# Six-axis palletizing robot with a suction gripper for sacks

**Who and why**
- Packing companies that fill 25 kg plastic sacks of granules and stack them by hand today.
- They run the robot themselves and pay for repairs, so their own fitters must be able to do them.

**Performance**
- 180 kg at the tool flange, gripper included, with its centre up to 200 mm beyond the flange
- 3.3 m reach from the swing axis to the wrist centre
- Axis speeds from base to flange: 105, 107, 114, 179, 172 and 219°/s
- Work places all round: a full turn, with no dead sector
- Sacks of about 700 × 400 mm, set down with their centres 2.1 to 2.9 m from the swing axis and their tops 300 to 2,000 mm above the floor

**Site**
- Floor space for the mount: 1.5 × 1.5 m on concrete
- Hoist: 1,500 kg for the heaviest single lift
- 5 to 45 °C, with plastic dust in the air
- 400 V three-phase and 6 bar air; the control cabinet is supplied separately
- Tool flange to ISO 9409-1, size 125, as other grippers will follow

**Safety**
- An emergency stop must not drop the sack.
- If control is lost at full speed and load, each of the three main axes must still be stopped mechanically.

**Service**
- Hoses and cables that wear at the gripper are changed without opening any gearing.
- The wrist can be exchanged on site without draining its oil.

**Business**
- 300 a year
- Factory cost: €60,000 or less, without cabinet
- We are a machine builder with our own machine shop; castings come from a jobbing foundry.
- Our lathes take 600 mm of length, and we can't grind gear teeth after hardening.

The designer's answer:

**What the brief asks of the joints**

With the arm level and stretched, the payload alone puts 180 × 9.81 × 2.97 m = 5.2 kNm on the shoulder. The arm's own weight adds more than that. The stretched arm with load and A1 motor has an estimated 5,600 kg m² about the swing axis. At 105°/s (1.83 rad/s) that is 9.4 kJ to stop.

**1. Reaching the top layer: a pedestal**

The suction lips hang 644 mm below the wrist centre. A 2,000 mm stack therefore needs the wrist at 2,644 mm. The shoulder lies 590 mm above the robot's foot. On the floor, a sack 2.9 m out would put the wrist 2,973 mm from the shoulder, and the links span only 2,551. A 1,000 mm pedestal cuts that to 2,394. It is a rolled 970 mm shell between two plates, and a separate lift.

**2. Where to put 3.3 m of reach**

The shoulder stands 750 mm ahead of the swing axis, followed by links of 1,350 and 1,200 mm. With the shoulder over the swing axis the links would be 750 mm longer. That adds 1.3 kNm of payload moment, and the shoulder drive has only about 0.4 kNm to spare.

**3. Carrying the arm's weight**

Unaided, the shoulder would need about 12 kNm against 6.3 kNm rated. A counterweight 0.75 m behind it would weigh some 900 kg, and the arm with it would be too heavy for one lift. I use a gas-over-oil cylinder instead:
- Bore 60 and rod 40 mm give 1,571 mm². At 190 bar it pulls 30 kN.
- With the arm level it pulls at about 213 bar on a 202 mm lever, which takes off 6.8 kNm.
- The drive is left an estimated 5.6 kNm at most, or 5.9 kNm at 5 °C. If the cylinder loses its pressure, the brake's 40 × 267 = 10.7 kNm can't be relied on to hold the full 12; a stronger brake is needed.
- A fast stroke at 55 °C is estimated at 335 bar. With a 4 mm wall at its relief groove the barrel would then see about 270 MPa; S355 yields at 355. A pressure part needs a margin of 1.5, not 1.3, and the rupture disc may hold until 380 bar + 5% = 399 bar. This wall is therefore 6 mm: 39.9 × (36² + 30²) / (36² − 30²) = 221 MPa, a margin of 1.6. The barrel's thread is M75 × 2, and the head's flats lie 46 mm from the axis, which leaves 10 mm of iron round the barrel's end.

**4. Six drives from two motors**

Cost favours few types. A1 to A3 share a 28 Nm servo motor and A4 to A6 an 8 Nm one. A4 and A5 also share a reducer size. All reducers are bought cycloidal units whose main bearings carry the joints; A5 has a support bearing as well.

| Axis | Needed | Rated |
|---|---|---|
| A1 | full speed in 1.0 s at best, stretched, at 10 kNm peak | 5.0 kNm |
| A2 | 5.9 kNm held | 6.3 kNm |
| A3 | 2.9 kNm from payload, about 1 from the forearm | 4.8 kNm |
| A4, A5 | 180 × 9.81 × 0.415 = 0.73 kNm | 1.2, 1.15 kNm |
| A6 | load up to 0.39 m off its axis | 0.7 kNm |

At the required speeds the main motors turn at up to 4,760 of 5,000 rpm, and the wrist motors at up to 5,460 of 6,000.

**5. A slim wrist**

The A4 and A5 pinions lie only 82 mm either side of the forearm's axis. Three 127 mm square motors can't stand side by side there. The A6 motor takes the centre, inside the forearm; the other two sit behind the elbow and drive through 833 mm shafts. A solid 20 mm shaft would whirl at about 3,600 rpm. A 32 × 2.5 mm tube reaches about 7,500. The tube is sawn and gets short turned ends, so the lathe limit doesn't matter.

Tubes and shafts run one inside the other through the neck. Turning A4 therefore moves A5 and A6, which the controller corrects.

**6. More than a full turn, with a real stop**

A fixed stop would lose the angle that its own width takes. Mine trails: it slides ±34.5° in two slots, so A1 has ±185°. It consists of two steel heads with a mild-steel tube, 45 × 3.5 mm, welded between them. In a crash the tube folds. Its mean force is 0.83 × 456 mm² × 360 MPa = 136 kN, and 70 mm of stroke takes 9.5 kJ. The whole trailing stop is cheap and is replaced after a crash, with the buffers and screws round it.

Cables lie in a loop in the base and rise through the hollow A1 reducer, with 1,500 mm between their clamps. A door in the pedestal gives access.

**7. Vacuum at the sack**

Compressed-air ejectors would cost the operator air all day on leaky sacks. A side-channel blower on the forearm, close to the elbow, needs only a 2 m hose loop to the gripper. Two bells with 226 mm lip openings at 0.2 bar hold 0.02 × 2 × 40,100 = 1.6 kN; the sack weighs 245 N. Each bell gives 20 mm on springs.

A rotary union with slip rings lets A6 turn without winding up hose or cable. The blower's starter lies outside the stop circuit, so an emergency stop leaves the vacuum on.

**8. Castings for 300 a year**

Sand casting suits this number; dies would not pay back.
- Base, column, link arm and wrist body are ductile iron. The link's waist, about 256 × 236 mm with 13 mm walls, sees some 18 MPa at A2's 14 kNm peak, so stiffness sizes it.
- Forearm, wrist gear housing and hand are aluminium A356, since their weight loads every joint before them.

**How it is made**
- Castings: the large ones cored, with 2° draft on their main faces, then milled; joint faces and bearing seats are machined.
- Spur gears: hobbed and induction-hardened, with 0.1 mm off each tooth. At A1 this play shrinks to 0.2 / 125 / 60 × 3,300 = 0.09 mm at full reach.
- Piston rod: 730 mm is too long for our lathes, so it is ground shafting with milled and ground lead-ins.
- Long shafts: welded, then straightened to 0.1 mm and balanced to G 6.3 by a balancing shop.
- Pedestal: cut and rolled plate, welded; its top is faced afterwards.
- Brackets and covers: mostly laser-cut sheet.

**Order of assembly**
1. Weld the pedestal.
2. On an open stand, join base, A1 reducer and column. Add cable tube, trailing stop and A1 motor.
3. Hang the link arm, then the forearm, with their reducers and motors.
4. Build the wrist on a bench, bolt it on, then add the long shafts and the hand.
5. Pin on the balancer and charge it; fit blower, cables and tray.
6. Lift the arm onto the pedestal; eight M24 bolts hold it. Fit the gripper.
7. Fill the oil, test the brakes and zero the axes.

**Service**
- The vacuum hose and tool cable come off at two clips and two plugs.
- With hose and tool cable off, and the A6 motor unplugged through a hatch in the forearm, twenty M10 screws free the wrist. Eight M6 keep its gear housing closed, so the oil stays in.

**Check against the brief**
- Reach: met, 3,301 mm.
- Payload: to be tested. By estimate the drives hold it, but A2 has only about 0.4 kNm to spare at 5 °C. The arm must be weighed and that sum redone.
- Speeds: within the motors' top speeds, but not shown under load. Lifting the stretched arm at 107°/s takes 5.6 kNm × 1.87 rad/s = 10.5 kW from a 5.5 kW motor. Its torque at that speed must be worked out with its drive; torque over a working cycle is to be tested.
- Full turn: met, 370°.
- Stack positions: met; the farthest high sack leaves about 156 mm of link length.
- Sack grip: to be tested on dusty sacks.
- Mount: met for space, 1,300 mm across; its M24 anchors are to be worked out for the concrete.
- Heaviest lift: met on estimated masses; the arm with blower and gripper is 1,185 kg.
- Temperature and dust: to be tested.
- Supply and tool flange: met, with 400 V drives and 6 bar air; pilot 80 mm, eleven M10 and a 10 mm dowel on a 125 mm circle.
- Emergency stop: to be tested with the cabinet, which must keep the blower running and the vent valve shut. On mains power alone, a failure drops the sack. The cabinet's specification therefore calls for a battery supply that carries the blower through the stop, and the manual for a fence whose gate stays locked until the sack is down.
- Mechanical stops: **A1 missed** if the motor still drives: 9.5 kJ leaves almost no margin over 9.4, and 10 kNm over 0.26 rad of folding adds 2.6. When the tube begins to fold, the A2 main bearing also sees an estimated 34 kNm of tilt, against about 30 that it should bear. The tube must be longer and start to fold at a lower force, with longer slots to keep the full turn; its size is to be worked out and crash-tested. **A2 and A3 missed:** their small buffers only cushion a touch at jogging speed. At full speed these axes rely on controller limits and brakes. Both need stops that absorb their full-speed energy against a driving motor; these are to be worked out with the castings behind them, and may cost some travel.
- Service: met by the layout for hose, cable and wrist; times are to be tested. Other repairs by the buyer's fitters aren't shown; their steps and tools must be written down and tried.
- Cost: not costed; parts and hours must be priced against the €60,000 before release. Shared motors and reducers, sand castings and cut plate serve it.

**Weak spots still open**
- The hand's support bearing sees an estimated 11.4 kN at A4's peak, against a static rating of 11.7. That is too close for an estimate: the hand needs a stronger bearing, or A4 a lower peak.
- Conduits bend tightly near the ends of A2, A3 and A4, so working cycles should keep away from there until their lengths and clamps are reworked.

The model that follows doesn't have the new stops of A1, A2 and A3 or the stronger A2 brake yet. They hold up its release; battery supply and locked gate must be there before it lifts its first sack.

design.py (build123d, millimetres) builds the pieces and their assembly, and ends with product, the parts list, where each made piece names the folder of its shop programs. Its other words: bodies: what moves as one, the first standing still; joins: how the copies of a body hold; joints: a tree, each at 0 in the pose drawn; stops: copies that meet at the end of a range; loops: pins that close a linkage; couples: gears, screws, belts and cables; followers: pushed along until they touch; springs: their two ends; order: each copy with the way it comes from, and how far; show: about six seconds of the product at work; stands: false if it is held, hung or bolted down; mounted: what a wall, door or bench holds; pushed: stays until it is moved on; carries: the load of its use; yearly: how many are made in a year; spec: the ratings, loads, sizes and flows of such a product; drives: what moves each axis; tools: tool points with their payload; unit: two parts of one bought reducer or screw; harnesses: wires and cables with their ends, holds and runs, cut to length. Part 1 of 7:

FILE: design.py
"""Six-axis palletizing robot, 180 kg at 3.3 m, on a pedestal, with a vacuum blower and a twin suction gripper for sacks."""
import math
from bisect import bisect
from collections import namedtuple
from functools import cache
from itertools import accumulate

from build123d import *


# ---------------------------------------------------------------- kinds of feature

CUT = Mode.SUBTRACT
CENTRE = [(0, 0)]
LEAD_IN = 0.5  # chamfer on turned ends and on the mouths of seats
SEAL_RAMP = (1.2, 4.5)  # 15 degrees, where a hydraulic seal is pushed on or in
RING_TIGHT = 0.01  # interference of bearing rings; keyed hubs slide on, H7/h6
PILOT_PLAY = 0.04  # H7 seats round the h6 pilots of motors and reducers; each is gauged, and brought to size by the cutter offset
GASKET_T, GASKET_GAP = 2, 1.6  # flat rubber as cut, and as squeezed
DRAFT = 2
PITCH = {3: 0.5, 4: 0.7, 5: 0.8, 6: 1, 8: 1.25, 10: 1.5, 12: 1.75, 16: 2, 20: 2.5, 24: 3}  # ISO 261
CLEAR = {3: 3.4, 4: 4.5, 5: 5.5, 6: 6.6, 8: 9, 10: 11, 12: 13.5, 16: 17.5, 20: 22, 24: 25}  # ISO 273
CAP_HEAD = {3: (5.5, 2.5), 4: (7, 3), 5: (8.5, 4), 6: (10, 5), 8: (13, 6), 10: (16, 8), 12: (18, 10), 16: (24, 14), 20: (30, 17)}  # ISO 4762: head, key
KEY = {12: (4, 4, 2.5), 20: (6, 6, 3.5), 32: (10, 8, 5)}  # DIN 6885, by shaft: width, height, depth in the shaft
SPLINE_MODULE, SPLINE_PLAY = 0.5, 0.02  # centred on their tips; 20 degrees and full depth, as the hobs cut, not the 30 degrees of DIN 5480
SPLINE_NECK_DEPTH, SPLINE_NECK_L, SPLINE_NECK_R = 1.15, {12: 6, 25: 7}, 0.8  # the hob runs out in a rounded neck; behind it the hub sits on the plain shaft
CIRCLIP = {12: (11.5, 1, 16), 18: (17, 1.2, 23), 20: (19, 1.2, 26), 25: (23.9, 1.2, 31)}  # DIN 471, by shaft: groove, thickness, outside
BEARING = {"6001": (12, 28, 8, 17.1), "6004": (20, 42, 12, 27), "6005": (25, 47, 12, 32), "6910": (50, 72, 12, 57), "GE40": (40, 62, 28, 50)}  # bore, outside, width, inner ring

Holes = namedtuple("Holes", "kind plane spots d depth pitch lead through")
Round = namedtuple("Round", "outside inside grooves", defaults=((), ()))  # steps (diameter, length) upward from z = 0; grooves (diameter, from, width)
Gear = namedtuple("Gear", "module teeth width")
Keyseat = namedtuple("Keyseat", "shaft start length")
Serration = namedtuple("Serration", "shaft end way length")  # an involute spline, from the shaft's end that way along z
Motor = namedtuple("Motor", "square length cap pilot pcd m flange shaft shaft_l key_l socket")
Reducer = namedtuple("Reducer", "carrier body tail length flange flange_from flange_to hub bore sun case_spots case_m carrier_spots carrier_m")
Coupling = namedtuple("Coupling", "first second d length m")
Clamp = namedtuple("Clamp", "bore height span wall", defaults=(10,))
Hose = namedtuple("Hose", "d bore cuff way")  # way: the bore of its tails
Screws = namedtuple("Screws", "m length body finish places")


def facing(way, x=0, y=0, z=0):
    """The plane through a point that looks along a named axis."""
    normal = Vector(*((way[1] == a) * int(way[0] + "1") for a in "XYZ"))
    return Plane((x, y, z), (0, 1, 0) if way[1] == "X" else (1, 0, 0), normal)


def radial(radius, angle, z):
    """The plane that looks outward from the z axis."""
    return Plane(Rot(0, 0, angle) * facing("+X", radius, 0, z).location)


def polar(radius, angle):
    return radius * math.cos(math.radians(angle)), radius * math.sin(math.radians(angle))


def ring(count, pcd, start=0):
    return tuple(polar(pcd / 2, start + 360 * k / count) for k in range(count))


def fans(pcd, middles, count, step):
    return tuple(polar(pcd / 2, middle + step * (k - (count - 1) / 2)) for middle in middles for k in range(count))


def grid(xs, ys):
    return [(x, y) for x in xs for y in ys]


def drilled(plane, spots, d, depth, lead=0):
    return Holes("drill", plane, spots, d, depth, 0, lead, False)


def passing(plane, spots, d, depth, lead=0):
    return Holes("drill", plane, spots, d, depth, 0, lead, True)


def tapped(plane, spots, m, depth, pitch=0, lead=0, through=False):
    return Holes("tap", plane, spots, m, depth, pitch or PITCH[m], lead, through)


def reamed(plane, spots, d, depth, lead=0, through=True):
    return Holes("ream", plane, spots, d, depth, 0, lead, through)


def seat(plane, d, depth, spots=CENTRE, lead=0):
    return Holes("seat", plane, spots, d, depth, 0, lead, False)


def spot_face(plane, spots, d, lead):
    return Holes("spot", plane, spots, d, 0, 0, lead, False)


def notch(plane):
    """A drill's point, in which a gauge pin finds the zero of an axis."""
    return Holes("notch", plane, CENTRE, 6, 0.5, 0, 2, False)


def set_screw_holes(m, hub, shaft, *heights):
    """Threads through a hub along z, a quarter turn from its keyway."""
    return tapped(facing("+Y", y=hub / 2), [(0, -z) for z in heights], m, (hub - shaft) / 2 + 1, lead=1, through=True)


def pilot_step(plane, pilot):
    """The step for a 2 mm O-ring at the mouth of a motor's pilot."""
    return spot_face(plane.offset(-1.5), CENTRE, pilot + 5.4, 1.5)


def pitch_radius(gear):
    return gear.module * gear.teeth / 2


def tip_d(gear):
    return gear.module * (gear.teeth + 2)


def spline_teeth(shaft, length=0):
    return Gear(SPLINE_MODULE, round(shaft / SPLINE_MODULE) - 2, length)


def spline_bore(shaft):
    return shaft - 3 * SPLINE_MODULE


def hobbed(s):
    """A spline's teeth and where they start, to the foot of the neck's ramp."""
    length = s.length + 1
    return spline_teeth(s.shaft, length), min(s.end, s.end + s.way * length)


def spline_neck(s):
    """Corners (radius, z, rounding) of the neck behind a spline: a ramp down from the teeth, the floor and a rounded shoulder."""
    floor, end = s.shaft / 2 - SPLINE_NECK_DEPTH, s.end + s.way * s.length
    return [(floor + up, end + s.way * along, 0 if up else SPLINE_NECK_R) for up, along in ((2, -2), (0, 1), (0, SPLINE_NECK_L[s.shaft]), (2, SPLINE_NECK_L[s.shaft]))]


def feet(clamp):
    return grid([0], [-clamp.span / 2, clamp.span / 2])


# ---------------------------------------------------------------- axes and pose

PEDESTAL_H = 1000
SHOULDER_X, SHOULDER_Z = 750, 590
LINK_L, FOREARM_L, FOREARM_DROP, FLANGE_L = 1350, 1200, 41, 215
SWING, LEAN, DIP, TWIST = 5, 18, 35, 10  # A1 from the base's front, link arm from upright, forearm below level, A6
A2_POSE, A3_POSE, A5_POSE = LEAN - 90, 90 - LEAN + DIP, 90 - DIP
LIMITS = {"A1": (-185, 185, SWING), "A2": (-120, 70, A2_POSE), "A3": (-120, 155, A3_POSE), "A4": (-350, 350, 0), "A5": (-125, 125, A5_POSE), "A6": (-350, 350, TWIST)}

COLUMN = Pos(0, 0, PEDESTAL_H)
BASE = COLUMN * Rot(0, 0, -SWING)
LINK = COLUMN * Pos(SHOULDER_X, 0, SHOULDER_Z) * Rot(0, A2_POSE, 0)
ARM = LINK * Pos(LINK_L, 0, 0) * Rot(0, A3_POSE, 0)
WRIST = ARM * Pos(FOREARM_L, 0, -FOREARM_DROP)
HAND = WRIST * Rot(0, A5_POSE, 0)
TOOL = HAND * Pos(FLANGE_L, 0, 0) * Rot(0, -90, 0) * Rot(0, 0, -TWIST)

# ---------------------------------------------------------------- drives

MAIN_MOTOR = Motor(square=190, length=310, cap=52, pilot=180, pcd=215, m=12, flange=16, shaft=32, shaft_l=58, key_l=40, socket=40)
WRIST_MOTOR = Motor(square=127, length=235, cap=42, pilot=110, pcd=145, m=8, flange=12, shaft=20, shaft_l=40, key_l=25, socket=23)
MOTOR_PILOT_H, SOCKET_L, SOCKET_GAP, FEEDBACK_SOCKET = 3.5, 16, 22, 17  # circular sockets M40, M23 and M17
PILOT_H, CASE_GAP = 4, 6  # a carrier sits this deep in its seat; the case begins this far behind the carrier's face
A1_REDUCER = Reducer(360, 410, 400, 135, 480, 40, 123, 34, 116, 150, ring(18, 444, 10), 12, ring(16, 300, 11.25), 16)
A2_REDUCER = Reducer(300, 340, 330, 140, 400, 52, 80, 34, 50.4, 50, ring(24, 370, 7.5), 12, fans(250, (0, 90, 180, 270), 4, 16), 16)
A3_REDUCER = Reducer(250, 280, 270, 115, 330, 43, 65, 34, 50.4, 50, ring(30, 304, 6), 10, ring(14, 146), 16)
WRIST_REDUCER = Reducer(172, 196, 176, 67, 236, 30, 45, 20, 62.4, 62, fans(216, (45, 135, 225, 315), 5, 9), 10, ring(24, 156), 8)
A6_REDUCER = Reducer(110, 160, 148, 60, 196, 14, 40, 18, 0, 20, fans(176, (45, 135, 225, 315), 4, 11), 8, ring(20, 96, 9), 6)
GEARBOX_SPOTS = fans(216, (45, 135, 225, 315), 2, 54)  # eight M6 beside the long screws keep the wrist one oil-tight unit when it is off the forearm
O_RING_SUNK, THIN_RING_SUNK, SEAL_W = 1.15, 0.75, 7  # the middle of a 3 and a 2 mm cord below its face; width of the small shaft seals
CARRIER_RING = {A1_REDUCER: 240, A2_REDUCER: 105, A3_REDUCER: 105, WRIST_REDUCER: 105}  # the O-ring that keeps oil from a carrier's screws
INPUT_SEAL_D, A3_WASHER = 65, (30, 17, 3)  # ISO 7089 M16
A3_COUPLING, SHAFT_COUPLING, A6_COUPLING = Coupling(32, 32, 50, 100, 8), Coupling(20, 28, 34, 80, 6), Coupling(20, 12, 32, 72, 6)
COUPLING_TEETH, COUPLING_FLOAT = Gear(1, 24, 10), 0.5  # each long shaft floats on short case-hardened teeth in two sleeves, which allow half a degree and this much length each
COUPLING_HUB_L, COUPLING_WEB, COUPLING_DEPTH = 30, 3, 36  # a sleeve's keyed bore, the web that shuts its grease in, and how far the long shaft enters
COUPLING_GAP = SHAFT_COUPLING.length - COUPLING_HUB_L - COUPLING_DEPTH + 1  # between the ends of the two shafts
SET_SCREW_L = {8: 8, 6: 6, 4: 5}  # ISO 4026
A1_WHEEL, A1_PINION = Gear(2.5, 100, 22), Gear(2.5, 26, 26)
WRIST_WHEEL, WRIST_PINION, SIDE_GEAR = Gear(2, 62, 16), Gear(2, 20, 16), Gear(2, 26, 14)
A5_MITRE, A6_MITRE = Gear(2, 32, 12), Gear(1.5, 24, 8)
BACKLASH = 0.1  # off each tooth; the flanks are hobbed and induction-hardened, not ground after
A1_PINION_SCREW, A5_MITRE_SCREW = set_screw_holes(8, 50, MAIN_MOTOR.shaft, 38), set_screw_holes(4, 35, 25 - 2 * SPLINE_NECK_DEPTH, 53)  # the second stands in the spline's neck
A1_RATIO, A2_RATIO, A3_RATIO, WRIST_RATIO, A6_RATIO = 60, 267, 221, 59, 141
A1_OFFSET = pitch_radius(A1_WHEEL) + pitch_radius(A1_PINION)
SHAFT_OFFSET = pitch_radius(WRIST_WHEEL) + pitch_radius(WRIST_PINION)
SIDE_STEP = 2 * pitch_radius(SIDE_GEAR)
MAIN_MOTOR_SPOTS, WRIST_MOTOR_SPOTS = ring(4, MAIN_MOTOR.pcd, 45), ring(4, WRIST_MOTOR.pcd, 45)
A1_WHEEL_SPOTS, WRIST_INPUT_SPOTS = ring(8, 133), ring(6, 49)
A1_INPUT_END, WRIST_INPUT_END, INPUT_NOSE = 143, 68, 28  # from the carrier's face

# ---------------------------------------------------------------- zeroing
# The sprung pin of a cartridge on one link is pressed onto the other link by a dial gauge, and drops into a notch there at A2 -90, A3 90 and 0 of the other axes.

A2_ZERO, A3_ZERO = -90, 90
HOLDER_T, HOLDER_W, HOLDER_TOP, HOLDER_SPOTS = 14, 40, 7, grid([0], [-13, 13])  # a holder's x lies along its cartridge, away from the notch
LOW_AXIS, TALL_AXIS, SHORT_PIN, LONG_PIN = 17, 33, 16, 34
SHORT_REACH, LONG_REACH = (length + 1 - HOLDER_T / 2 for length in (SHORT_PIN, LONG_PIN))  # from a holder's middle to the other link; the pin rests 1 off it
NECK_RIM_R, NECK_RIM_END = 96, -236  # the milled rim of the wrist body, on which the A4 pin rides
CASE_HOLDERS = {WRIST_REDUCER: facing("-Z", NECK_RIM_R + SHORT_REACH, 0, WRIST_REDUCER.flange_from), A6_REDUCER: facing("-Z", 80 + SHORT_REACH, 0, A6_REDUCER.flange_from)}


def holder_holes(axis_h):
    top = facing("+Z", z=axis_h)
    return {"head recesses": spot_face(top, HOLDER_SPOTS, 10, HOLDER_TOP), "screws": passing(top, HOLDER_SPOTS, CLEAR[5], axis_h), "cartridge": tapped(facing("+X", HOLDER_T / 2, 0, axis_h), CENTRE, 8, HOLDER_T, pitch=1, through=True)}


def holder_threads(face, depth=10, through=False):
    return tapped(face, HOLDER_SPOTS, 5, depth, through=through)


# ---------------------------------------------------------------- cable clamps

TRUNK_CLAMP, BRANCH_CLAMP, DECK_CLAMP = Clamp(44, 37, 92), Clamp(30, 28, 92), Clamp(22, 28, 92)
THIN_CLAMP, THICK_CLAMP, HOSE_CLAMP = Clamp(48.2, 38, 92), Clamp(74, 52, 118, 12), Clamp(49.4, 56, 100, 13)
THICK_GUIDE = THICK_CLAMP._replace(bore=86, wall=6)  # the thick conduit slides in it, so that its whole length up the link arm follows A3
CLAMP_W, CLAMP_FOOT = 28, 10

# ---------------------------------------------------------------- pedestal

SHELL_D, SHELL_T = 970, 10
TOP_D, TOP_T, TOP_BORE = 1040, 28, 620
FLOOR_D, FLOOR_T, FLOOR_BORE = 1300, 30, 800
GUSSET_W, GUSSET_H, GUSSET_T, GUSSETS = 140, 260, 15, 8
SHELL_H = PEDESTAL_H - TOP_T - FLOOR_T
SHELL_SEAMS, DOOR_ANGLE, DOOR_Z, DOOR_T = (67.5, 247.5), 85, 600, 3  # the service door lies in the rear half shell, this far from its first seam
DOOR_SPAN, DOOR_H = 52, 560  # degrees and height
DOORWAY = [(22, -220), (22, 220), (18.5, 250), (-18.5, 250), (-22, 220), (-22, -220), (-18.5, -250), (18.5, -250)]  # degrees and height from the door's middle
DOOR_SPOTS = [spot for spot in grid([-24, 0, 24], [-265, 0, 265]) if spot != (0, 0)]
DOOR_THREADS = [tapped(radial(SHELL_D / 2, DOOR_ANGLE + angle, DOOR_Z + z), CENTRE, 6, SHELL_T + 0.1, through=True) for angle, z in DOOR_SPOTS]
FOOT_SPOTS, FOOT_PIN_SPOTS = fans(920, (45, 135, 225, 315), 2, 16), ring(2, 920, -45)
ANCHOR_SPOTS = ring(GUSSETS, 1180, 22.5)
FLOOR_HOLES = [passing(facing("+Z", z=FLOOR_T), ANCHOR_SPOTS, CLEAR[24], FLOOR_T)]
TOP_HOLES = [tapped(facing("+Z", z=TOP_T), FOOT_SPOTS, 24, TOP_T, through=True), reamed(facing("+Z", z=TOP_T), FOOT_PIN_SPOTS, 20, TOP_T)]

# ---------------------------------------------------------------- base

FOOT_HALF, FOOT_CORNER, FOOT_PAD, FOOT_RELIEF, FOOT_TOP, FOOT_SEAT = 415, 285, 215, 10, 28, 26
BASE_WALL, BASE_CEILING, SUMP_Z, A1_SEAT = 16, 190, 219, 222
BASE_CONE = [(0, 20), (374, 20), (238, 200, 20), (205, 203, 6), (203, A1_SEAT + PILOT_H), (0, A1_SEAT + PILOT_H)]
BASE_CONE_ROOM = [(0, 5), (352, 5), (351, 24), (227, BASE_CEILING - 2, 10), (0, BASE_CEILING - 2)]
EAR_ROWS = [(20, 200, 402, 340, 130), (185, 95, 385, 220, 112), (196, 82, 373, 204, 106)]  # height; x and y of the outer and the inner corner
EAR_ROOM_ROWS = [(5, 192, 386, 330, 124), (178, 86, 369, 206, 106)]
FORK_WINDOW = (196, 366, 98, 172)  # y and z of the fork-lift windows
RECESS_X, RECESS_HALF, RECESS_Z = 232, 85, 95
RECESS_RIB = (RECESS_X - 12, RECESS_X + 24, -11, 11, 7)
TOWER_ANGLE = -135
TOWER = Rot(0, 0, TOWER_ANGLE)
TOWER_ROWS = [(20, 280, 422, 64), (305, 302, 385, 55)]  # height, inner and outer radius, half width
TOWER_ROOM_ROWS = [(-30, 286, 412, 48), (272, 314, 374, 40)]
TOWER_TOP = TOWER_ROWS[-1][0]
STOP_R, STOP_TRAVEL, STOP_PLATE_T, STOP_LUG_T, STOP_LUG_HALF, STOP_LUG_ANGLE = 268, 34.5, 15, 30, 20, 40  # the travel in degrees
SWING_BUFFER, SWING_BUFFER_R = (45, 20), 267  # cushions a touch in jog; a harder blow goes on into the crush tube
SCALLOP_W, SCALLOP_DEPTH, SCALLOP_H = 32, 20, 41  # a tooth of the lug sits in one of the case's scallops and takes the blow off the screws
STOP_PLATE_RADII, STOP_PLATE_CORNERS, STOP_PLATE_HALF = (243, 386), (20, 80), 62  # inner and outer; degrees each way from the track's middle
STOP_PLATE_SPOTS = grid([322, 364], [-32, 32])
STOP_PLATE_HOLES = [holder_threads(facing("+Z", A1_REDUCER.flange / 2 + SHORT_REACH, 0, STOP_PLATE_T), STOP_PLATE_T, True)]
A1_NOTCH = notch(Plane(TOWER * facing("+X", A1_REDUCER.flange / 2, 0, TOWER_TOP + STOP_PLATE_T + LOW_AXIS - A1_SEAT).location))
LEDGE, LEDGE_ROOM, LEDGE_TOP = (212, 310, -138, 138), (200, 294, -122, 122), 218
STOP_SLOT, TRACK_W, TRACK_Z, SLOT_DEPTH = 22, 60, 215, 14  # the trailing stop slides in two like slots, in the ledge and in the stop plate
TRACK_HALF, TRACK_RIB_W, TRACK_RIB_ROOT = 55, 58, 180  # a rib carries the track on beyond the ledge, so many degrees each way
# The trailing stop is two heads with a soft steel tube welded between them. In a crash one head stands at the end of the slots and the lug drives the other on, so that the tube folds.
# Rating of the A1 stop, either way: 9.5 kJ once, at 200 kN at most. The stretched arm with its payload brings 9.4 kJ at full speed, and 2.6 more if the A1 motor still drives: too much for this tube, and a longer one is still to be worked out. Trailing stop, buffers and the screws of lug and plate are then replaced.
CRUSH_TUBE_D, CRUSH_TUBE_WALL, CRUSH_TUBE_L, CRUSH_TUBE_X = 45, 3.5, 100, 266  # normalised precision tube, EN 10305-1 E235+N, of 360 to 420 MPa
CRUSH_TUBE_HOLES = [passing(facing("+Y", 0, CRUSH_TUBE_D / 2, 15), CENTRE, 4, CRUSH_TUBE_WALL + 1)]  # a vent, on the underside
STOP_HEAD_W, STOP_HEAD_T, STOP_HEAD_H = 45, 40, TOWER_TOP - TRACK_Z - 0.5
TUBE_MITRE, BUFFER_MITRE = 15, 10  # a head's two faces, square to the tube and to the squeezed buffer
STOP_HEAD = Pos(CRUSH_TUBE_X, CRUSH_TUBE_L / 2) * Rot(0, 0, TUBE_MITRE)
TONGUE_W, TONGUE_H, TONGUE_SPAN = STOP_SLOT - 0.3, SLOT_DEPTH - 1, (8, 16)  # greased; degrees from the trailing stop's middle
TRACK_ANGLE = STOP_LUG_ANGLE - 180 - TOWER_ANGLE  # the track's middle, from the tower: opposite the lug at A1 0
SLOT_SPAN, TRACK_SPAN, STOP_PLATE_SPAN = ((TRACK_ANGLE - half, TRACK_ANGLE + half) for half in (STOP_TRAVEL + TONGUE_SPAN[1], TRACK_HALF, STOP_PLATE_HALF))
STOP_LUG_SPOTS, STOP_LUG_H, STOP_LUG_SUNK = fans(444, [0], 4, 20), 60, 10
STOP_LUG_FOOT, STOP_LUG_TIP = (207, A1_REDUCER.flange / 2, -36, 36), 292
SWING_BUFFER_FACES = [facing(way, SWING_BUFFER_R, side * STOP_LUG_HALF, STOP_LUG_H / 2) for way, side in (("+Y", 1), ("-Y", -1))]
STOP_LUG_RECESSES = spot_face(facing("-Z", z=STOP_LUG_SUNK), STOP_LUG_SPOTS, 20, STOP_LUG_SUNK)
STOP_LUG_HOLES = [*(tapped(face, CENTRE, 8, 11) for face in SWING_BUFFER_FACES), passing(facing("+Z", z=STOP_LUG_T), STOP_LUG_SPOTS, CLEAR[12], STOP_LUG_T - STOP_LUG_SUNK)]
PANEL_X, PANEL_Z, PANEL_W, PANEL_H, PANEL_T = -388, 108, 232, 146, 5
PANEL_FACE = Plane((PANEL_X + (PANEL_Z - 20) * math.tan(math.radians(DRAFT)), 0, PANEL_Z), (0, -1, 0), (-math.cos(math.radians(DRAFT)), 0, math.sin(math.radians(DRAFT))))
PANEL_WINDOW = (-95, 95, -54, 54)
PANEL_SPOTS = grid([-106, 0, 106], [-64, 64])
MOTOR_SOCKET_AT, MOTOR_SOCKET_HOLE, EARTH_SPOT = (-15, 27), (112, 35), (78, 20)  # heavy-duty housing, size 24 B
*ROUND_SOCKET_SPOTS, AIR_SPOT, DRAIN_SPOT = grid(range(-76, 77, 38), [-30])
MOTOR_SOCKET_FEET = grid([-65, 65], [-16, 16])
MOTOR_SOCKET_SPOTS = [(MOTOR_SOCKET_AT[0] + x, MOTOR_SOCKET_AT[1] + y) for x, y in MOTOR_SOCKET_FEET]
PANEL_FRONT = facing("+Z", z=PANEL_T)
PANEL_HOLES = [tapped(PANEL_FRONT, MOTOR_SOCKET_SPOTS, 4, PANEL_T, through=True), tapped(PANEL_FRONT, [*ROUND_SOCKET_SPOTS, AIR_SPOT, DRAIN_SPOT], 20, PANEL_T, pitch=1.5, through=True), tapped(PANEL_FRONT, [EARTH_SPOT], 8, PANEL_T, through=True)]
TUBE_SPOTS = ring(4, 132, 45)
CABLE_TUBE = Round([(148, 8), (109.9, 228)], [(98, 236)], [(105.4, 20, 4.15)])
TUBE_LEAD_IN = (30, 3)  # degrees and length, at the foot of the base's bore, where the tube's O-ring enters
TUBE_MOUTH_R = 10  # the bell mouth over which the cable loop swings
CABLE_TUBE_HOLES = [passing(facing("-Z"), TUBE_SPOTS, CLEAR[6], 8)]
TRAY_T, TRAY_REACH, TRAY_TIP, TRAY_SPOTS = 2, 410, 70, ring(4, 800)  # the A1 cable loop lies on this tray, between the feet
TRAY_WINDOW = (-280, -60, -130, 130)  # a hand hole under the panel's plugs and the trunk's clamp
CLAMP_POST = Round([(16, 65)], [(6.6, 65)])
BASE_CLAMP_FACE = Plane(Rot(0, 0, 30) * facing("-Z", y=151, z=BASE_CEILING).location)
BASE_UNDER = {
    "carrier seats": spot_face(facing("-Z", z=BASE_CEILING), A1_REDUCER.carrier_spots, 30, 3),
    "tube flange seat": spot_face(facing("-Z", z=BASE_CEILING), CENTRE, 152, 3),
    "post seats": spot_face(BASE_CLAMP_FACE, feet(TRUNK_CLAMP), 22, 3),
}
BASE_TOP = {
    "carrier pilot": seat(facing("+Z", z=A1_SEAT + PILOT_H), A1_REDUCER.carrier + PILOT_PLAY, PILOT_H),
    "sump": spot_face(facing("+Z", z=SUMP_Z), CENTRE, 220, A1_SEAT - SUMP_Z),
    "tube bore": seat(facing("+Z", z=SUMP_Z), 110, SUMP_Z - BASE_CEILING + 3),
    "carrier screws": passing(facing("+Z", z=A1_SEAT), A1_REDUCER.carrier_spots, CLEAR[16], A1_SEAT - BASE_CEILING),
    "foot seats": spot_face(facing("+Z", z=FOOT_SEAT), FOOT_SPOTS, 48, 3),
    "stop plate screws": tapped(Plane(TOWER * Pos(0, 0, TOWER_TOP)), STOP_PLATE_SPOTS, 16, 23),
}
BASE_JIG = {
    "foot bolts": passing(facing("+Z", z=FOOT_SEAT), FOOT_SPOTS, CLEAR[24], FOOT_SEAT),
    "locating pins": reamed(facing("+Z", z=FOOT_TOP), FOOT_PIN_SPOTS, 20, FOOT_TOP),
    "tube screws": tapped(facing("-Z", z=BASE_CEILING), TUBE_SPOTS, 6, 16),
    "clamp screws": tapped(BASE_CLAMP_FACE, feet(TRUNK_CLAMP), 6, 19),
    "A1 drain": tapped(facing("-Z", 0, -96, BASE_CEILING - 2), CENTRE, 16, SUMP_Z - BASE_CEILING + 2, pitch=1.5, through=True),
    "panel screws": tapped(PANEL_FACE, PANEL_SPOTS, 6, 12),
    "tray screws": tapped(facing("-Z", z=FOOT_RELIEF), TRAY_SPOTS, 5, 10),
}

# ---------------------------------------------------------------- column

A1_FACE = A1_SEAT + A1_REDUCER.flange_to
A1_MOTOR_Z, COLUMN_FLOOR, GEAR_ROOF, COLUMN_WALL = 420, 412, 396, 13
A1_PAD_HALF, A1_PAD_NEAR = 104, 97
PLINTH = [(0, A1_FACE), (240, A1_FACE), (240, 376, 8), (192, 383, 20), (146, COLUMN_FLOOR, 15), (0, COLUMN_FLOOR + 4)]
PIVOT_X, PIVOT_Z, BALANCER_Y = -400, 612, -190
BEAM_ROWS = [  # x; underside and top; near and far side; fullness; parting
    (-468, 545, 680, -85, 30, 4, 0), (-330, 543, 683, -86, 42, 4, 0), (-250, 536, 687, -88, 54, 4.5, 0), (-180, 488, 691, -88, 58, 5, 0),
    (-100, 410, 696, -88, 58, 5, 0), (0, 372, 703, -92, 58, 5, 0), (110, 356, 711, -104, 58, 5, 0), (230, 354, 720, -106, 76, 5, 0),
    (380, 378, 734, -82, 106, 5, 0), (540, 376, 754, -50, 122, 5, 0), (730, 378, 780, -40, 126, 5, 0)]
BEAM_PLANE, BEAM_SECTIONS = Plane((0, 0, 0), (1, 0, 0), (0, -1, 0)), 30
HAUNCH_ROWS = [(40, 356, 392, -172, 200, 2.5, 0), (150, 352, 440, -150, 168, 2.2, 0), (260, 358, 470, -122, 120, 2.2, 0), (400, 392, 500, -60, 70, 2.2, 0)]
SHOULDER, SHOULDER_NEAR = (facing(way, SHOULDER_X, 0, SHOULDER_Z) for way in ("+Y", "-Y"))
DRUM_NEAR, DRUM_FAR, A2_SEAT, A2_MOTOR_Y = -50, 138, 20, 55
DRUM = [(0, DRUM_NEAR), (217, DRUM_NEAR, 5), (220, -14), (226, 0), (222, 84, 60), (204, DRUM_FAR, 14), (0, DRUM_FAR)]
DRUM_NEAR_RECESS = [(0, -70), (207, -70), (204, -14, 4), (176, -12, 4), (174, A2_SEAT - PILOT_H), (0, A2_SEAT - PILOT_H)]
DRUM_FAR_RECESS = [(0, A2_MOTOR_Y + 2), (176, A2_MOTOR_Y + 2, 12), (184, DRUM_FAR + 10), (0, DRUM_FAR + 10)]
COLUMN_LUGS, COLUMN_LUG_W = [(-184, -170, 274), (107, 122, 258, True)], 64  # the A2 stops: their angles from forward, and their radius; each backs the whole face of its buffer, and the casting is machined standing on the upper one
FIN_WAY, FIN_WAY_FLOOR, DRUM_PAD = (200, 264, -174, -90), 16, (-112, -95, 240)  # the link arm's fin swings through this channel in the beam, and past the pad under the drum
A2_GAUGE_ANGLE, A2_GAUGE_Y = 45, -32  # on the link arm's fin, short of the part that enters the beam's channel
SIDE_PAD_X, SIDE_PAD_Y, SIDE_PAD_Z = 35, 255, 378
PLINTH_PAD, PLINTH_PAD_R, TAIL_PAD = (108, 192, 354, 380, 6), 250, (-425, -361, 660, 694, 5)  # cast pads beside the near bracket, and over the balancer's pivot
SIDE_PAD_SPOTS = grid([-50, 50], [0])
TRUNK_FACE = facing("+Z", x=-243, z=453)
TRUNK_WINDOW_Y = (-40, 28)  # the cables leave by this window in the tail's underside
RDC_FACE = facing("+Y", 385, 124, 556)
RDC_FEET = grid([-25, 45], [-88, 88])
EYE_BEARING_HALF, EYE_RING_HALF, PIN_SPACER_L = 14, 11, 9.9  # GE40, ISO 12240-1: the inner ring is 28 wide, the outer 22
EYE_CLIP, EYE_GROOVE_W = (65, 56, 2), 2.15  # DIN 472 62: groove, inside, thickness
PIVOT_FACE_Y, PIVOT_BACK_Y, PIVOT_STOCK, PIN_DRAW = BALANCER_Y + EYE_BEARING_HALF + PIN_SPACER_L, 36, 3, 1  # both ends of the boss are milled; the retainer draws the pin against the bearing
BRACKET_T, BRACKET_W, BRACKET_L, BRACKET_TOP, BRACKET_DROP = 6, 150, 228, 436, 76
THICK_AT, THIN_AT = (-35, 155), (40, 72)  # the clamps on a bracket: along it, and out from the column
BRACKET_BEND = 8
BRACKET_HOLES = [tapped(facing("+Z", *at), feet(clamp), 6, BRACKET_T, through=True) for at, clamp in ((THICK_AT, THICK_CLAMP), (THIN_AT, THIN_CLAMP))]
COLUMN_UNDER = {
    "case pilot": seat(facing("-Z", z=A1_FACE), A1_REDUCER.tail + PILOT_PLAY, 14),
    "case screws": tapped(facing("-Z", z=A1_FACE), A1_REDUCER.case_spots, 12, 20),
    "seal seat": seat(facing("-Z", z=GEAR_ROOF), 130, 12),
}
COLUMN_TOP = {
    "motor pilot": spot_face(facing("+Z", y=A1_OFFSET, z=A1_MOTOR_Z - PILOT_H), CENTRE, MAIN_MOTOR.pilot + PILOT_PLAY, PILOT_H),
    "seal step": pilot_step(facing("+Z", y=A1_OFFSET, z=A1_MOTOR_Z), MAIN_MOTOR.pilot),
    "motor screws": tapped(facing("+Z", y=A1_OFFSET, z=A1_MOTOR_Z), MAIN_MOTOR_SPOTS, 12, 17),
}
COLUMN_NEAR = {
    "pivot face": spot_face(facing("-Y", PIVOT_X, PIVOT_FACE_Y, PIVOT_Z), CENTRE, 92, PIVOT_STOCK + 1),
    "carrier pilot": seat(facing("-Y", SHOULDER_X, A2_SEAT - PILOT_H, SHOULDER_Z), A2_REDUCER.carrier + PILOT_PLAY, PILOT_H),
    "input bore": seat(facing("-Y", SHOULDER_X, A2_SEAT, SHOULDER_Z), INPUT_SEAL_D, A2_MOTOR_Y - A2_SEAT + 3),
    "carrier screws": passing(facing("-Y", SHOULDER_X, A2_SEAT, SHOULDER_Z), A2_REDUCER.carrier_spots, CLEAR[16], A2_MOTOR_Y - A2_SEAT + 2),
}
COLUMN_FAR = {
    "pivot back": spot_face(facing("+Y", PIVOT_X, PIVOT_BACK_Y, PIVOT_Z), CENTRE, 86, PIVOT_STOCK + 1),
    "motor face": spot_face(SHOULDER.offset(A2_MOTOR_Y), CENTRE, 290, 3),
    "motor pilot": seat(SHOULDER.offset(A2_MOTOR_Y), MAIN_MOTOR.pilot + PILOT_PLAY, PILOT_H),
    "motor screws": tapped(SHOULDER.offset(A2_MOTOR_Y), MAIN_MOTOR_SPOTS, 12, 20),
    "box screws": tapped(RDC_FACE, RDC_FEET, 6, 13),
}
COLUMN_JIG = {
    "pivot bore": reamed(facing("-Y", PIVOT_X, PIVOT_FACE_Y, PIVOT_Z), CENTRE, 40, PIVOT_BACK_Y - PIVOT_FACE_Y),
    "near bracket screws": tapped(facing("-Y", SIDE_PAD_X, -SIDE_PAD_Y, SIDE_PAD_Z), SIDE_PAD_SPOTS, 10, 18),
    "far bracket screws": tapped(facing("+Y", -SIDE_PAD_X, SIDE_PAD_Y + 10, SIDE_PAD_Z), SIDE_PAD_SPOTS, 10, 18),
    "clamp screws": tapped(facing("-Z", x=TRUNK_FACE.origin.X, z=TRUNK_FACE.origin.Z - 22), feet(TRUNK_CLAMP), 6, 22, lead=4, through=True),
    "A1 oil plug": tapped(facing("+Z", *polar(124, -115), COLUMN_FLOOR), CENTRE, 16, COLUMN_FLOOR - GEAR_ROOF, pitch=1.5, lead=3, through=True),  # in the roof of the gear room, so that the air leaves and the oil covers both gears
    "A2 notch": notch(Plane(Pos(SHOULDER_X, 0, SHOULDER_Z) * Rot(0, A2_ZERO + A2_GAUGE_ANGLE, 0) * facing("+X", 218.5, A2_GAUGE_Y).location)),
}

# ---------------------------------------------------------------- link arm: x from A2 to A3, z to the rear

A2_FACE, A3_FACE = A2_SEAT - A2_REDUCER.flange_to, -190
LINK_WALL, BULKHEADS, BULKHEAD_T, CABLE_WAY_Y, CABLE_WAY_D = 13, (104, 1150), 20, (-285, -330), 84
LINK_ROWS = [  # x; outer and inner side; front and rear; fullness; parting
    (-186, -142, -96, -46, 46, 3, 0), (-160, -170, -92, -106, 106, 3.5, 0), (-100, -212, -88, -166, 166, 4, 0), (-20, -290, -86, -196, 196, 4.5, 0),
    (60, -358, -98, -197, 204, 4.5, 0), (150, -392, -132, -189, 200, 4.5, 0), (260, -411, -164, -175, 178, 4.5, 0), (480, -434, -189, -146, 145, 4.5, 0),
    (680, -440, -198, -131, 131, 4.5, 0), (860, -437, -201, -128, 128, 4.5, 0), (1040, -426, -202, -132, 132, 4.5, 0), (1190, -408, -202, -147, 147, 4.5, 0),
    (1280, -372, -202, -159, 159, 4.5, 0), (1350, -332, -203, -162, 162, 4.5, 0), (1420, -298, -204, -146, 146, 4, 0), (1470, -277, -205, -108, 108, 3.5, 0),
    (1503, -266, -208, -46, 46, 3, 0)]
SHOULDER_HUB = [(0, A2_FACE), (203, A2_FACE), (203, -112, 12), (165, -146, 30), (0, -152)]
ELBOW_HUB = [(0, A3_FACE), (167, A3_FACE), (166, -252, 20), (0, -258)]
A3_LUG_ANGLES, A3_LUG_R, A3_LUG_Y = (-5, 40), (178, 232), -180  # the forearm's lug beside this hub
A3_GAUGE_ANGLE = sum(A3_LUG_ANGLES) / 2
LOWER_MOUTH = [(-260, 260), (-40, 260), (-40, 175, 20), (4, 148, 40), (58, 72, 120), (96, -34, 120), (76, -120, 80), (14, -174, 60), (-44, -168), (-70, -260), (-260, -260)]
MOUTH_FLOOR, UPPER_MOUTH_D, UPPER_MOUTH_FLOOR = -154, 246, -260
EYE_X, EYE_Z, EAR_D, EAR_BORE, EAR_Y, LUG_Y, FORK_HALF = 21, 208, 112, 42, -292, -108, 24
FORK_CAST_HALF, FORK_PAD_D, FORK_STOCK = 26, 58, 3  # the cored fork has a pad on each cheek, which is milled to FORK_HALF
FIN_ANGLES, FIN_R, FIN_Y = (21, 92), (224, 254), (-84, -20)
LINK_CLAMP_X, LINK_CLAMP_Y, CLAMP_SPACER_T = (213, 1105), (-408, -423), 20
LINK_CLAMP_FACES = [facing("-Y", x, y) for x, y in zip(LINK_CLAMP_X, LINK_CLAMP_Y)]
GUIDE_FACES = [facing("-X", BULKHEADS[0], CABLE_WAY_Y[0]), facing("+X", BULKHEADS[1] + BULKHEAD_T, CABLE_WAY_Y[1])]
GUIDE_SPOTS, GUIDE_T, GUIDE_BORE = grid([0], [-62, 62]), 4, 66
CLAMP_SPACER_HOLES = [passing(facing("+Z", z=CLAMP_SPACER_T), feet(THICK_CLAMP), CLEAR[6], CLAMP_SPACER_T)]
BUFFER, ROUND_BUFFER, BUFFER_GRIP = (42, 28, 22), (24, 6), 7  # these cushion a touch in jog; at speed the controller keeps A2, A3 and A5 off them
LINK_INNER = {
    "A2 case seat": seat(facing("+Y", 0, A2_FACE), A2_REDUCER.tail + PILOT_PLAY, 63),
    "A2 case screws": tapped(facing("+Y", 0, A2_FACE), A2_REDUCER.case_spots, 12, 26),
    "A3 case seat": seat(facing("+Y", LINK_L, A3_FACE), A3_REDUCER.tail + PILOT_PLAY, 53),
    "A3 case screws": tapped(facing("+Y", LINK_L, A3_FACE), A3_REDUCER.case_spots, 10, 22),
}
LINK_OUTER = {
    "lower clamp screws": tapped(LINK_CLAMP_FACES[0], feet(THICK_CLAMP), 6, 13),
    "upper clamp screws": tapped(LINK_CLAMP_FACES[1], feet(THICK_CLAMP), 6, 13),
    "pin screws": tapped(facing("-Y", EYE_X, EAR_Y, EYE_Z), ring(3, 60), 8, 16),
}
A2_BUFFER_FACES = [Plane(Rot(0, angle, 0) * Pos(sum(FIN_R) / 2 + 1, FIN_Y[1] - 22, 0) * Rot(turn, 0, 90)) for angle, turn in zip(FIN_ANGLES, (0, 180))]
LINK_JIG = {
    "ear bore": reamed(facing("-Y", EYE_X, EAR_Y, EYE_Z), CENTRE, EAR_BORE, BALANCER_Y - FORK_HALF - EAR_Y),
    "pin bore": reamed(facing("-Y", EYE_X, EAR_Y, EYE_Z), CENTRE, 40, 160, through=False),
    "lower guide screws": tapped(GUIDE_FACES[0], GUIDE_SPOTS, 6, BULKHEAD_T, through=True),
    "upper guide screws": tapped(GUIDE_FACES[1], GUIDE_SPOTS, 6, BULKHEAD_T, through=True),
    "rear buffer screw": tapped(A2_BUFFER_FACES[0], CENTRE, 8, 16),
    "front buffer screw": tapped(A2_BUFFER_FACES[1], CENTRE, 8, 16),
    "A2 oil plugs": tapped(facing("-Y", y=MOUTH_FLOOR), grid([-130, 40], [0]), 16, 31, pitch=1.5, through=True),
    "A3 oil plugs": tapped(facing("-Y", LINK_L, UPPER_MOUTH_FLOOR), ring(2, 190), 16, 17, pitch=1.5, through=True),
    "A2 cartridge": tapped(Plane(Rot(0, A2_GAUGE_ANGLE, 0) * facing("+X", FIN_R[1], A2_GAUGE_Y).location), CENTRE, 8, FIN_R[1] - FIN_R[0] + 1, pitch=1, through=True),
    "A3 notch": notch(Plane(Pos(LINK_L, 0, 0) * Rot(0, A3_ZERO - A3_GAUGE_ANGLE, 0) * facing("+X", ELBOW_HUB[1][0], A3_LUG_Y - LOW_AXIS).location)),
}

# ---------------------------------------------------------------- balancer: z from the rear pivot to the rod eye, x up

PIVOT = (COLUMN * Pos(PIVOT_X, BALANCER_Y, PIVOT_Z)).position
EYE = (LINK * Pos(EYE_X, BALANCER_Y, EYE_Z)).position
BALANCER_L, BALANCER_WAY = (EYE - PIVOT).length, (EYE - PIVOT).normalized()
BALANCER = Plane(PIVOT, BALANCER_WAY.cross(Vector(0, 1, 0)), BALANCER_WAY).location
REAR_EYE_W, REAR_EYE_FOOT, ROD_EYE_W, ROD_EYE_FOOT = 40, 62, 36, 72
REAR_EYE = [(-55, -55, 54), (20, -55, 54), (REAR_EYE_FOOT, -22), (REAR_EYE_FOOT, 22), (20, 55, 54), (-55, 55, 54)]
ROD_EYE = [(-43, -43, 42), (9, -43, 42), (ROD_EYE_FOOT, -19), (ROD_EYE_FOOT, 19), (9, 43, 42), (-43, 43, 42)]
CYLINDER_BORE = 60  # oil on the rod's side, filled to 190 bar at 20 C with the link arm upright, pulls with 30 kN; a fast full stroke at 55 C raises that to 335 bar and 52 kN
CYLINDER_BASE = Round([(75, 16), (CYLINDER_BORE - 0.1, 8)])
BARREL = Round([(75, 425), (72, 5), (75, 40), (71.95, 10)], [(CYLINDER_BORE, 480)])  # an M75x2 end, whose relief leaves 6 of wall, and a spigot for the O-ring
HEAD_NUT = Round([(95, 12)], [(75, 12)])  # the head is screwed home, turned back until its flats are square to the rear eye, and locked by this nut
HEAD_NUT_HOLES = [drilled(Plane(Rot(0, 0, angle) * facing("+X", HEAD_NUT.outside[0][0] / 2, 0, 6).location), CENTRE, 6, 4) for angle in range(45, 360, 90)]  # for a pin spanner
BREATHER_HOLE = tapped(facing("+X", BARREL.outside[0][0] / 2, 0, 14), CENTRE, 10, 9, pitch=1, lead=1, through=True)
BARREL_AT = REAR_EYE_FOOT + CYLINDER_BASE.outside[0][1]
HEAD_AT = BARREL_AT + 440
HEAD_RING_GROOVE, ROD_SEAL_GROOVES, WIPER_GROOVE = (75.1, 33.5, 2.65), [(48, 92, 6.3), (48, 105, 6.3)], (48, 117.5, 4.15)
CYLINDER_HEAD = Round([(104, 108), (64, 16)], [(75, 30), (72, 10.5), (55, 41.5), (40.1, 39), (45, 3)], [(76, 25, 5), HEAD_RING_GROOVE, *ROD_SEAL_GROOVES, WIPER_GROOVE])
HEAD_FLAT, PORT_Z = 46, 72
HEAD_SCREW_SPOTS = grid([-17, 17], [-24, 24])
HEAD_FLATS = [facing("+X", HEAD_FLAT, 0, PORT_Z), Plane((-HEAD_FLAT, 0, PORT_Z), (0, -1, 0), (-1, 0, 0))]

HEAD_HOLES = [{"seal seat": spot_face(flat.offset(-1.5), CENTRE, 18, 1.5), "oil port": passing(flat, CENTRE, 10, 20), "manifold screws": tapped(flat, HEAD_SCREW_SPOTS, 8, 13)} for flat in HEAD_FLATS]
ROD_D, ROD_L, PISTON_L, PISTON_RECESS = 40, 730, 40, 15
PISTON_RING_GROOVE = (44.7, 50, 4.15)
PISTON = Round([(CYLINDER_BORE - 0.1, PISTON_L), (54, 20)], [(31, PISTON_RECESS), (20.5, PISTON_L - PISTON_RECESS), (ROD_D + 0.04, 20)], [(50, 6, 8), (50, 26, 8), PISTON_RING_GROOVE])  # its socket centres it on the ground rod and seals there
PORT_RING = (24, 20.2, 1.5)  # DIN 7603 A
MANIFOLD_W, UPPER_MANIFOLD_H, LOWER_MANIFOLD_H, MANIFOLD_L = 60, 130, 80, 70
UPPER_VESSEL, LOWER_VESSEL = (176, 262, 130), (130, 190, 106)  # accumulators: diameter, length, distance from the barrel's axis
VESSEL_WALL = 11
FEED_PIPE = Round([(20, 14), (17, 4), (20, 1.5), (25, 150), (20, 1.5), (17, 4), (20, 14)], [(10, 189)])  # M20x1.5 ends, each with a land that centres its sealing ring
GAUGE_Z, BURST_Z = 50, 24
GAITER_FOLDS, GAITER_CUFF, CUFF_TO_EYE = 36, (46, ROD_D - 0.4, 16), 116  # the bellows is clipped to head and rod, and is drawn from 183 to 597 long; its folds give 790
GAITER_AT = HEAD_AT + sum(length for _, length in CYLINDER_HEAD.outside[:-1])
GAITER_L = BALANCER_L - CUFF_TO_EYE - GAITER_AT
UPPER_PORT, LOWER_PORT = (facing("-Y", 0, -MANIFOLD_L / 2, vessel[2] - HEAD_FLAT) for vessel in (UPPER_VESSEL, LOWER_VESSEL))
UPPER_MANIFOLD_HOLES = {
    "screws": passing(facing("-Z"), HEAD_SCREW_SPOTS, CLEAR[8], UPPER_MANIFOLD_H / 2),
    "screws from above": passing(facing("+Z", z=UPPER_MANIFOLD_H), HEAD_SCREW_SPOTS, CLEAR[8], UPPER_MANIFOLD_H / 2),
    "oil way": passing(facing("-Z"), CENTRE, 10.5, UPPER_MANIFOLD_H / 2),
    "oil way from above": passing(facing("+Z", z=UPPER_MANIFOLD_H), CENTRE, 10.5, UPPER_MANIFOLD_H / 2),
    "filling valve": tapped(facing("+Z", z=UPPER_MANIFOLD_H), CENTRE, 12, 14, pitch=1.5),
    "accumulator": tapped(UPPER_PORT, CENTRE, 20, 31, pitch=1.5),
    "gauge": tapped(facing("+X", MANIFOLD_W / 2, 0, GAUGE_Z), CENTRE, 12, 25, pitch=1.5),
}
LOWER_MANIFOLD_HOLES = {
    "screws": passing(facing("-Z"), HEAD_SCREW_SPOTS, CLEAR[8], LOWER_MANIFOLD_H),
    "oil way": drilled(facing("-Z"), CENTRE, 10.5, 68),
    "feed pipe": tapped(LOWER_PORT, CENTRE, 20, 31, pitch=1.5),
    "rupture disc": tapped(facing("-X", -MANIFOLD_W / 2, 0, BURST_Z), CENTRE, 12, 25, pitch=1.5),
}
ROD_HOLES = [tapped(facing("-Z"), CENTRE, 20, 30), tapped(facing("+Z", z=ROD_L), CENTRE, 20, 30)]
ROD_EYE_HOLES = [tapped(facing("+X", ROD_EYE_FOOT, 0, ROD_EYE_W / 2), CENTRE, 20, 26)]
REAR_PIN = Round([(54, 8), (48, 7), (39.98, PIVOT_BACK_Y - BALANCER_Y + EYE_BEARING_HALF - PIN_DRAW)])
FRONT_PIN = Round([(78, 8), (EAR_BORE - 0.02, 76), (40.02, 40), (39.98, 38)])  # it slides into ear and cheek, and is tight in the inner ring, so that only the lined sphere turns
REAR_PIN_HOLES = [tapped(facing("+Z", z=sum(length for _, length in REAR_PIN.outside)), CENTRE, 12, 24)]
FRONT_PIN_HOLES, FRONT_PIN_PULLER = [passing(facing("-Z"), ring(3, 60), CLEAR[8], 8)], tapped(facing("-Z"), CENTRE, 12, 24)
PIN_SPACER = Round([(48, PIN_SPACER_L)], [(40.1, PIN_SPACER_L)])
RETAINER_D, RETAINER_T = 56, 8

# ---------------------------------------------------------------- forearm: x from A3 to the wrist

REAR_X, NOSE_X, NOSE_PILOT, FOREARM_WALL, FOREARM_SECTIONS = -195, 745, 196, 12, 14
A3_SEAT, A3_MOTOR_Y = A3_FACE + A3_REDUCER.flange_to, 135
FOREARM_ROWS = [  # x; underside and top; near and far side; fullness; parting
    (REAR_X, -207, 163, -106, 106, 5, 0), (-100, -205, 168, -120, 120, 5, 0), (0, -198, 165, -123, 123, 4.5, 0), (140, -182, 144, -123, 123, 4, 0),
    (280, -165, 109, -120, 120, 3, 0), (420, -155, 82, -116, 116, 2.3, 0), (560, -156, 75, -116, 116, 2, 0), (NOSE_X, -159, 77, -118, 118, 2, 0)]
REAR_FACE, NOSE_FACE = facing("-X", REAR_X, 0, -FOREARM_DROP), facing("+X", NOSE_X, 0, -FOREARM_DROP)
SHAFT_SPOTS = grid([0], [-SHAFT_OFFSET, SHAFT_OFFSET])
REAR_MOTOR_SPOTS = [(x + u, y + v) for x, y in SHAFT_SPOTS for u, v in WRIST_MOTOR_SPOTS]
A3_BUFFER_FACES = [Plane(Rot(0, -angle, 0) * Pos(sum(A3_LUG_R) / 2, A3_LUG_Y + 18, 0) * Rot(turn, 0, 0)) for angle, turn in zip(A3_LUG_ANGLES, (180, 0))]
DECK_PADS, DECK_PAD_Z, DECK_Z, DECK_T = (-160, 205), 172, 192, 8
DECK_SPOTS = grid(DECK_PADS, [-14, 14])
DECK_POST = Round([(24, DECK_Z - DECK_PAD_Z)], [(11, DECK_Z - DECK_PAD_Z)])
THIN_FACE = Plane((290, -55, 114), (0, 1, 0), (0, 0, 1))
DRESS_FACE, DRESS_SPOTS, DRESS_T = facing("+Z", 440, -60, 84), grid([-28, 28], [0]), 6
DRESS_CLAMP = Pos(-10, -76) * Rot(0, 0, 110)
DRESS_HOLES = [tapped(Plane(Pos(0, 0, DRESS_T) * DRESS_CLAMP), feet(THICK_CLAMP), 6, DRESS_T, through=True)]
HATCH_FACE, HATCH_D, HATCH_BORE, HATCH_T = facing("+Y", 527, 124, -FOREARM_DROP), 140, 104, 3
HATCH_SPOTS, HATCH_HOLE, HATCH_HOLE_SPOTS = ring(4, 122, 45), 40, grid([0], [-24, 24])
FOREARM_NEAR = {
    "carrier pilot": seat(facing("-Y", y=A3_SEAT - PILOT_H), A3_REDUCER.carrier + PILOT_PLAY, PILOT_H),
    "input bore": seat(facing("-Y", y=A3_SEAT), INPUT_SEAL_D, 35),
    "carrier screws": passing(facing("-Y", y=A3_SEAT), A3_REDUCER.carrier_spots, CLEAR[16], 35),
}
FOREARM_FAR = {
    "motor pilot": seat(facing("+Y", y=A3_MOTOR_Y), MAIN_MOTOR.pilot + PILOT_PLAY, 34),
    "motor screws": tapped(facing("+Y", y=A3_MOTOR_Y), MAIN_MOTOR_SPOTS, 12, 22),
    "carrier screw seats": spot_face(facing("+Y", y=A3_SEAT + 32), A3_REDUCER.carrier_spots, 31, 3),
    "hatch screws": tapped(HATCH_FACE, HATCH_SPOTS, 6, 12),
}
FOREARM_REAR = {
    "motor pilots": seat(REAR_FACE, WRIST_MOTOR.pilot + PILOT_PLAY, PILOT_H, SHAFT_SPOTS),
    "motor screws": tapped(REAR_FACE, REAR_MOTOR_SPOTS, 8, 16),
}
FOREARM_NOSE = {
    "wrist pilot": seat(NOSE_FACE, NOSE_PILOT, 5),
    "wrist screws": tapped(NOSE_FACE, WRIST_REDUCER.case_spots, 10, 24),
}
FOREARM_TOP = {
    "deck screws": tapped(facing("+Z", z=DECK_PAD_Z), DECK_SPOTS, 10, 20),
    "clamp screws": tapped(THIN_FACE, feet(THIN_CLAMP), 6, 13),
    "dress plate screws": tapped(DRESS_FACE, DRESS_SPOTS, 8, 17),
}
FOREARM_JIG = {
    "lower buffer screw": tapped(A3_BUFFER_FACES[0], CENTRE, 8, 16),
    "upper buffer screw": tapped(A3_BUFFER_FACES[1], CENTRE, 8, 16),
    "holder screws": holder_threads(Plane(Rot(0, -A3_GAUGE_ANGLE, 0) * facing("-Y", ELBOW_HUB[1][0] + LONG_REACH, A3_LUG_Y).location)),
}

# ---------------------------------------------------------------- wrist: x from the wrist centre along the forearm

GEARBOX_X, A4_SEAT, A5_SEAT = NOSE_X - FOREARM_L, -245, 42
A4_FACE, NOSE_SPIGOT = A4_SEAT - WRIST_REDUCER.flange_to, NOSE_PILOT - PILOT_PLAY
BULKHEAD_X, A4_WHEEL_X, A5_WHEEL_X = -366, A4_SEAT - WRIST_INPUT_END - WRIST_WHEEL.width, -356
PINION_END, REAR_BEARING_X = -492, GEARBOX_X + SEAL_W + 3  # the seal behind this bearing lies 1 below the joint face, in a full bore
TUBE_X, INNER_X, SLEEVE_END = -362, -413, -62
A5_MITRE_BACK, A6_MITRE_BACK, A6_MITRE_TOE = 62, 29, 13  # mounting distances
SHIM = (17, 12, 1)  # DIN 988; the one behind each A6 mitre gear is chosen to set the backlash
A6_SHOULDER, A6_TIP = A6_MITRE_BACK + SHIM[2], A6_MITRE_TOE - 3  # from the apex: the bearing or shoulder that takes the thrust, and the shaft's end
A5_TIP, A6_SPLINE_L = A6_SHOULDER - 3, 11
CLIP_GROOVE_W = 1.3
NECK_ROWS = [(-226, -63, 63, -63, 63, 2, 0), (-170, -57, 55, -56, 56, 2.2, 0), (-122, -52, 45, -51, 51, 2.6, 0), (-20, -49, 43, -48, 48, 3, 0)]
NECK_FLANGE = [(0, A4_SEAT - PILOT_H), (NECK_RIM_R, A4_SEAT - PILOT_H), (NECK_RIM_R, NECK_RIM_END), (89, -223), (69, -223), (60, -208), (0, -208)]
WRIST_HEAD = [(0, -52), (59, -52), (60, 20, 5), (91, 26, 3), (92, A5_SEAT + PILOT_H), (0, A5_SEAT + PILOT_H)]
A4_SPOTS = fans(156, (90, 270), 9, 15)
A5_SPOTS = [polar(78, angle) for angle in (*range(-15, 121, 15), -90, -105, -120)]
A4_GRIP, A5_GRIP, NECK_BUFFER_X, NECK_BUFFER_Z = 22, 14, -168, 53
NECK_BOSS, NECK_BOSS_D = Plane(Rot(57, 0, 0) * Pos(-185, 0, 62)), 32
CHEEK_R = 94  # the rear of the hand's near cheek
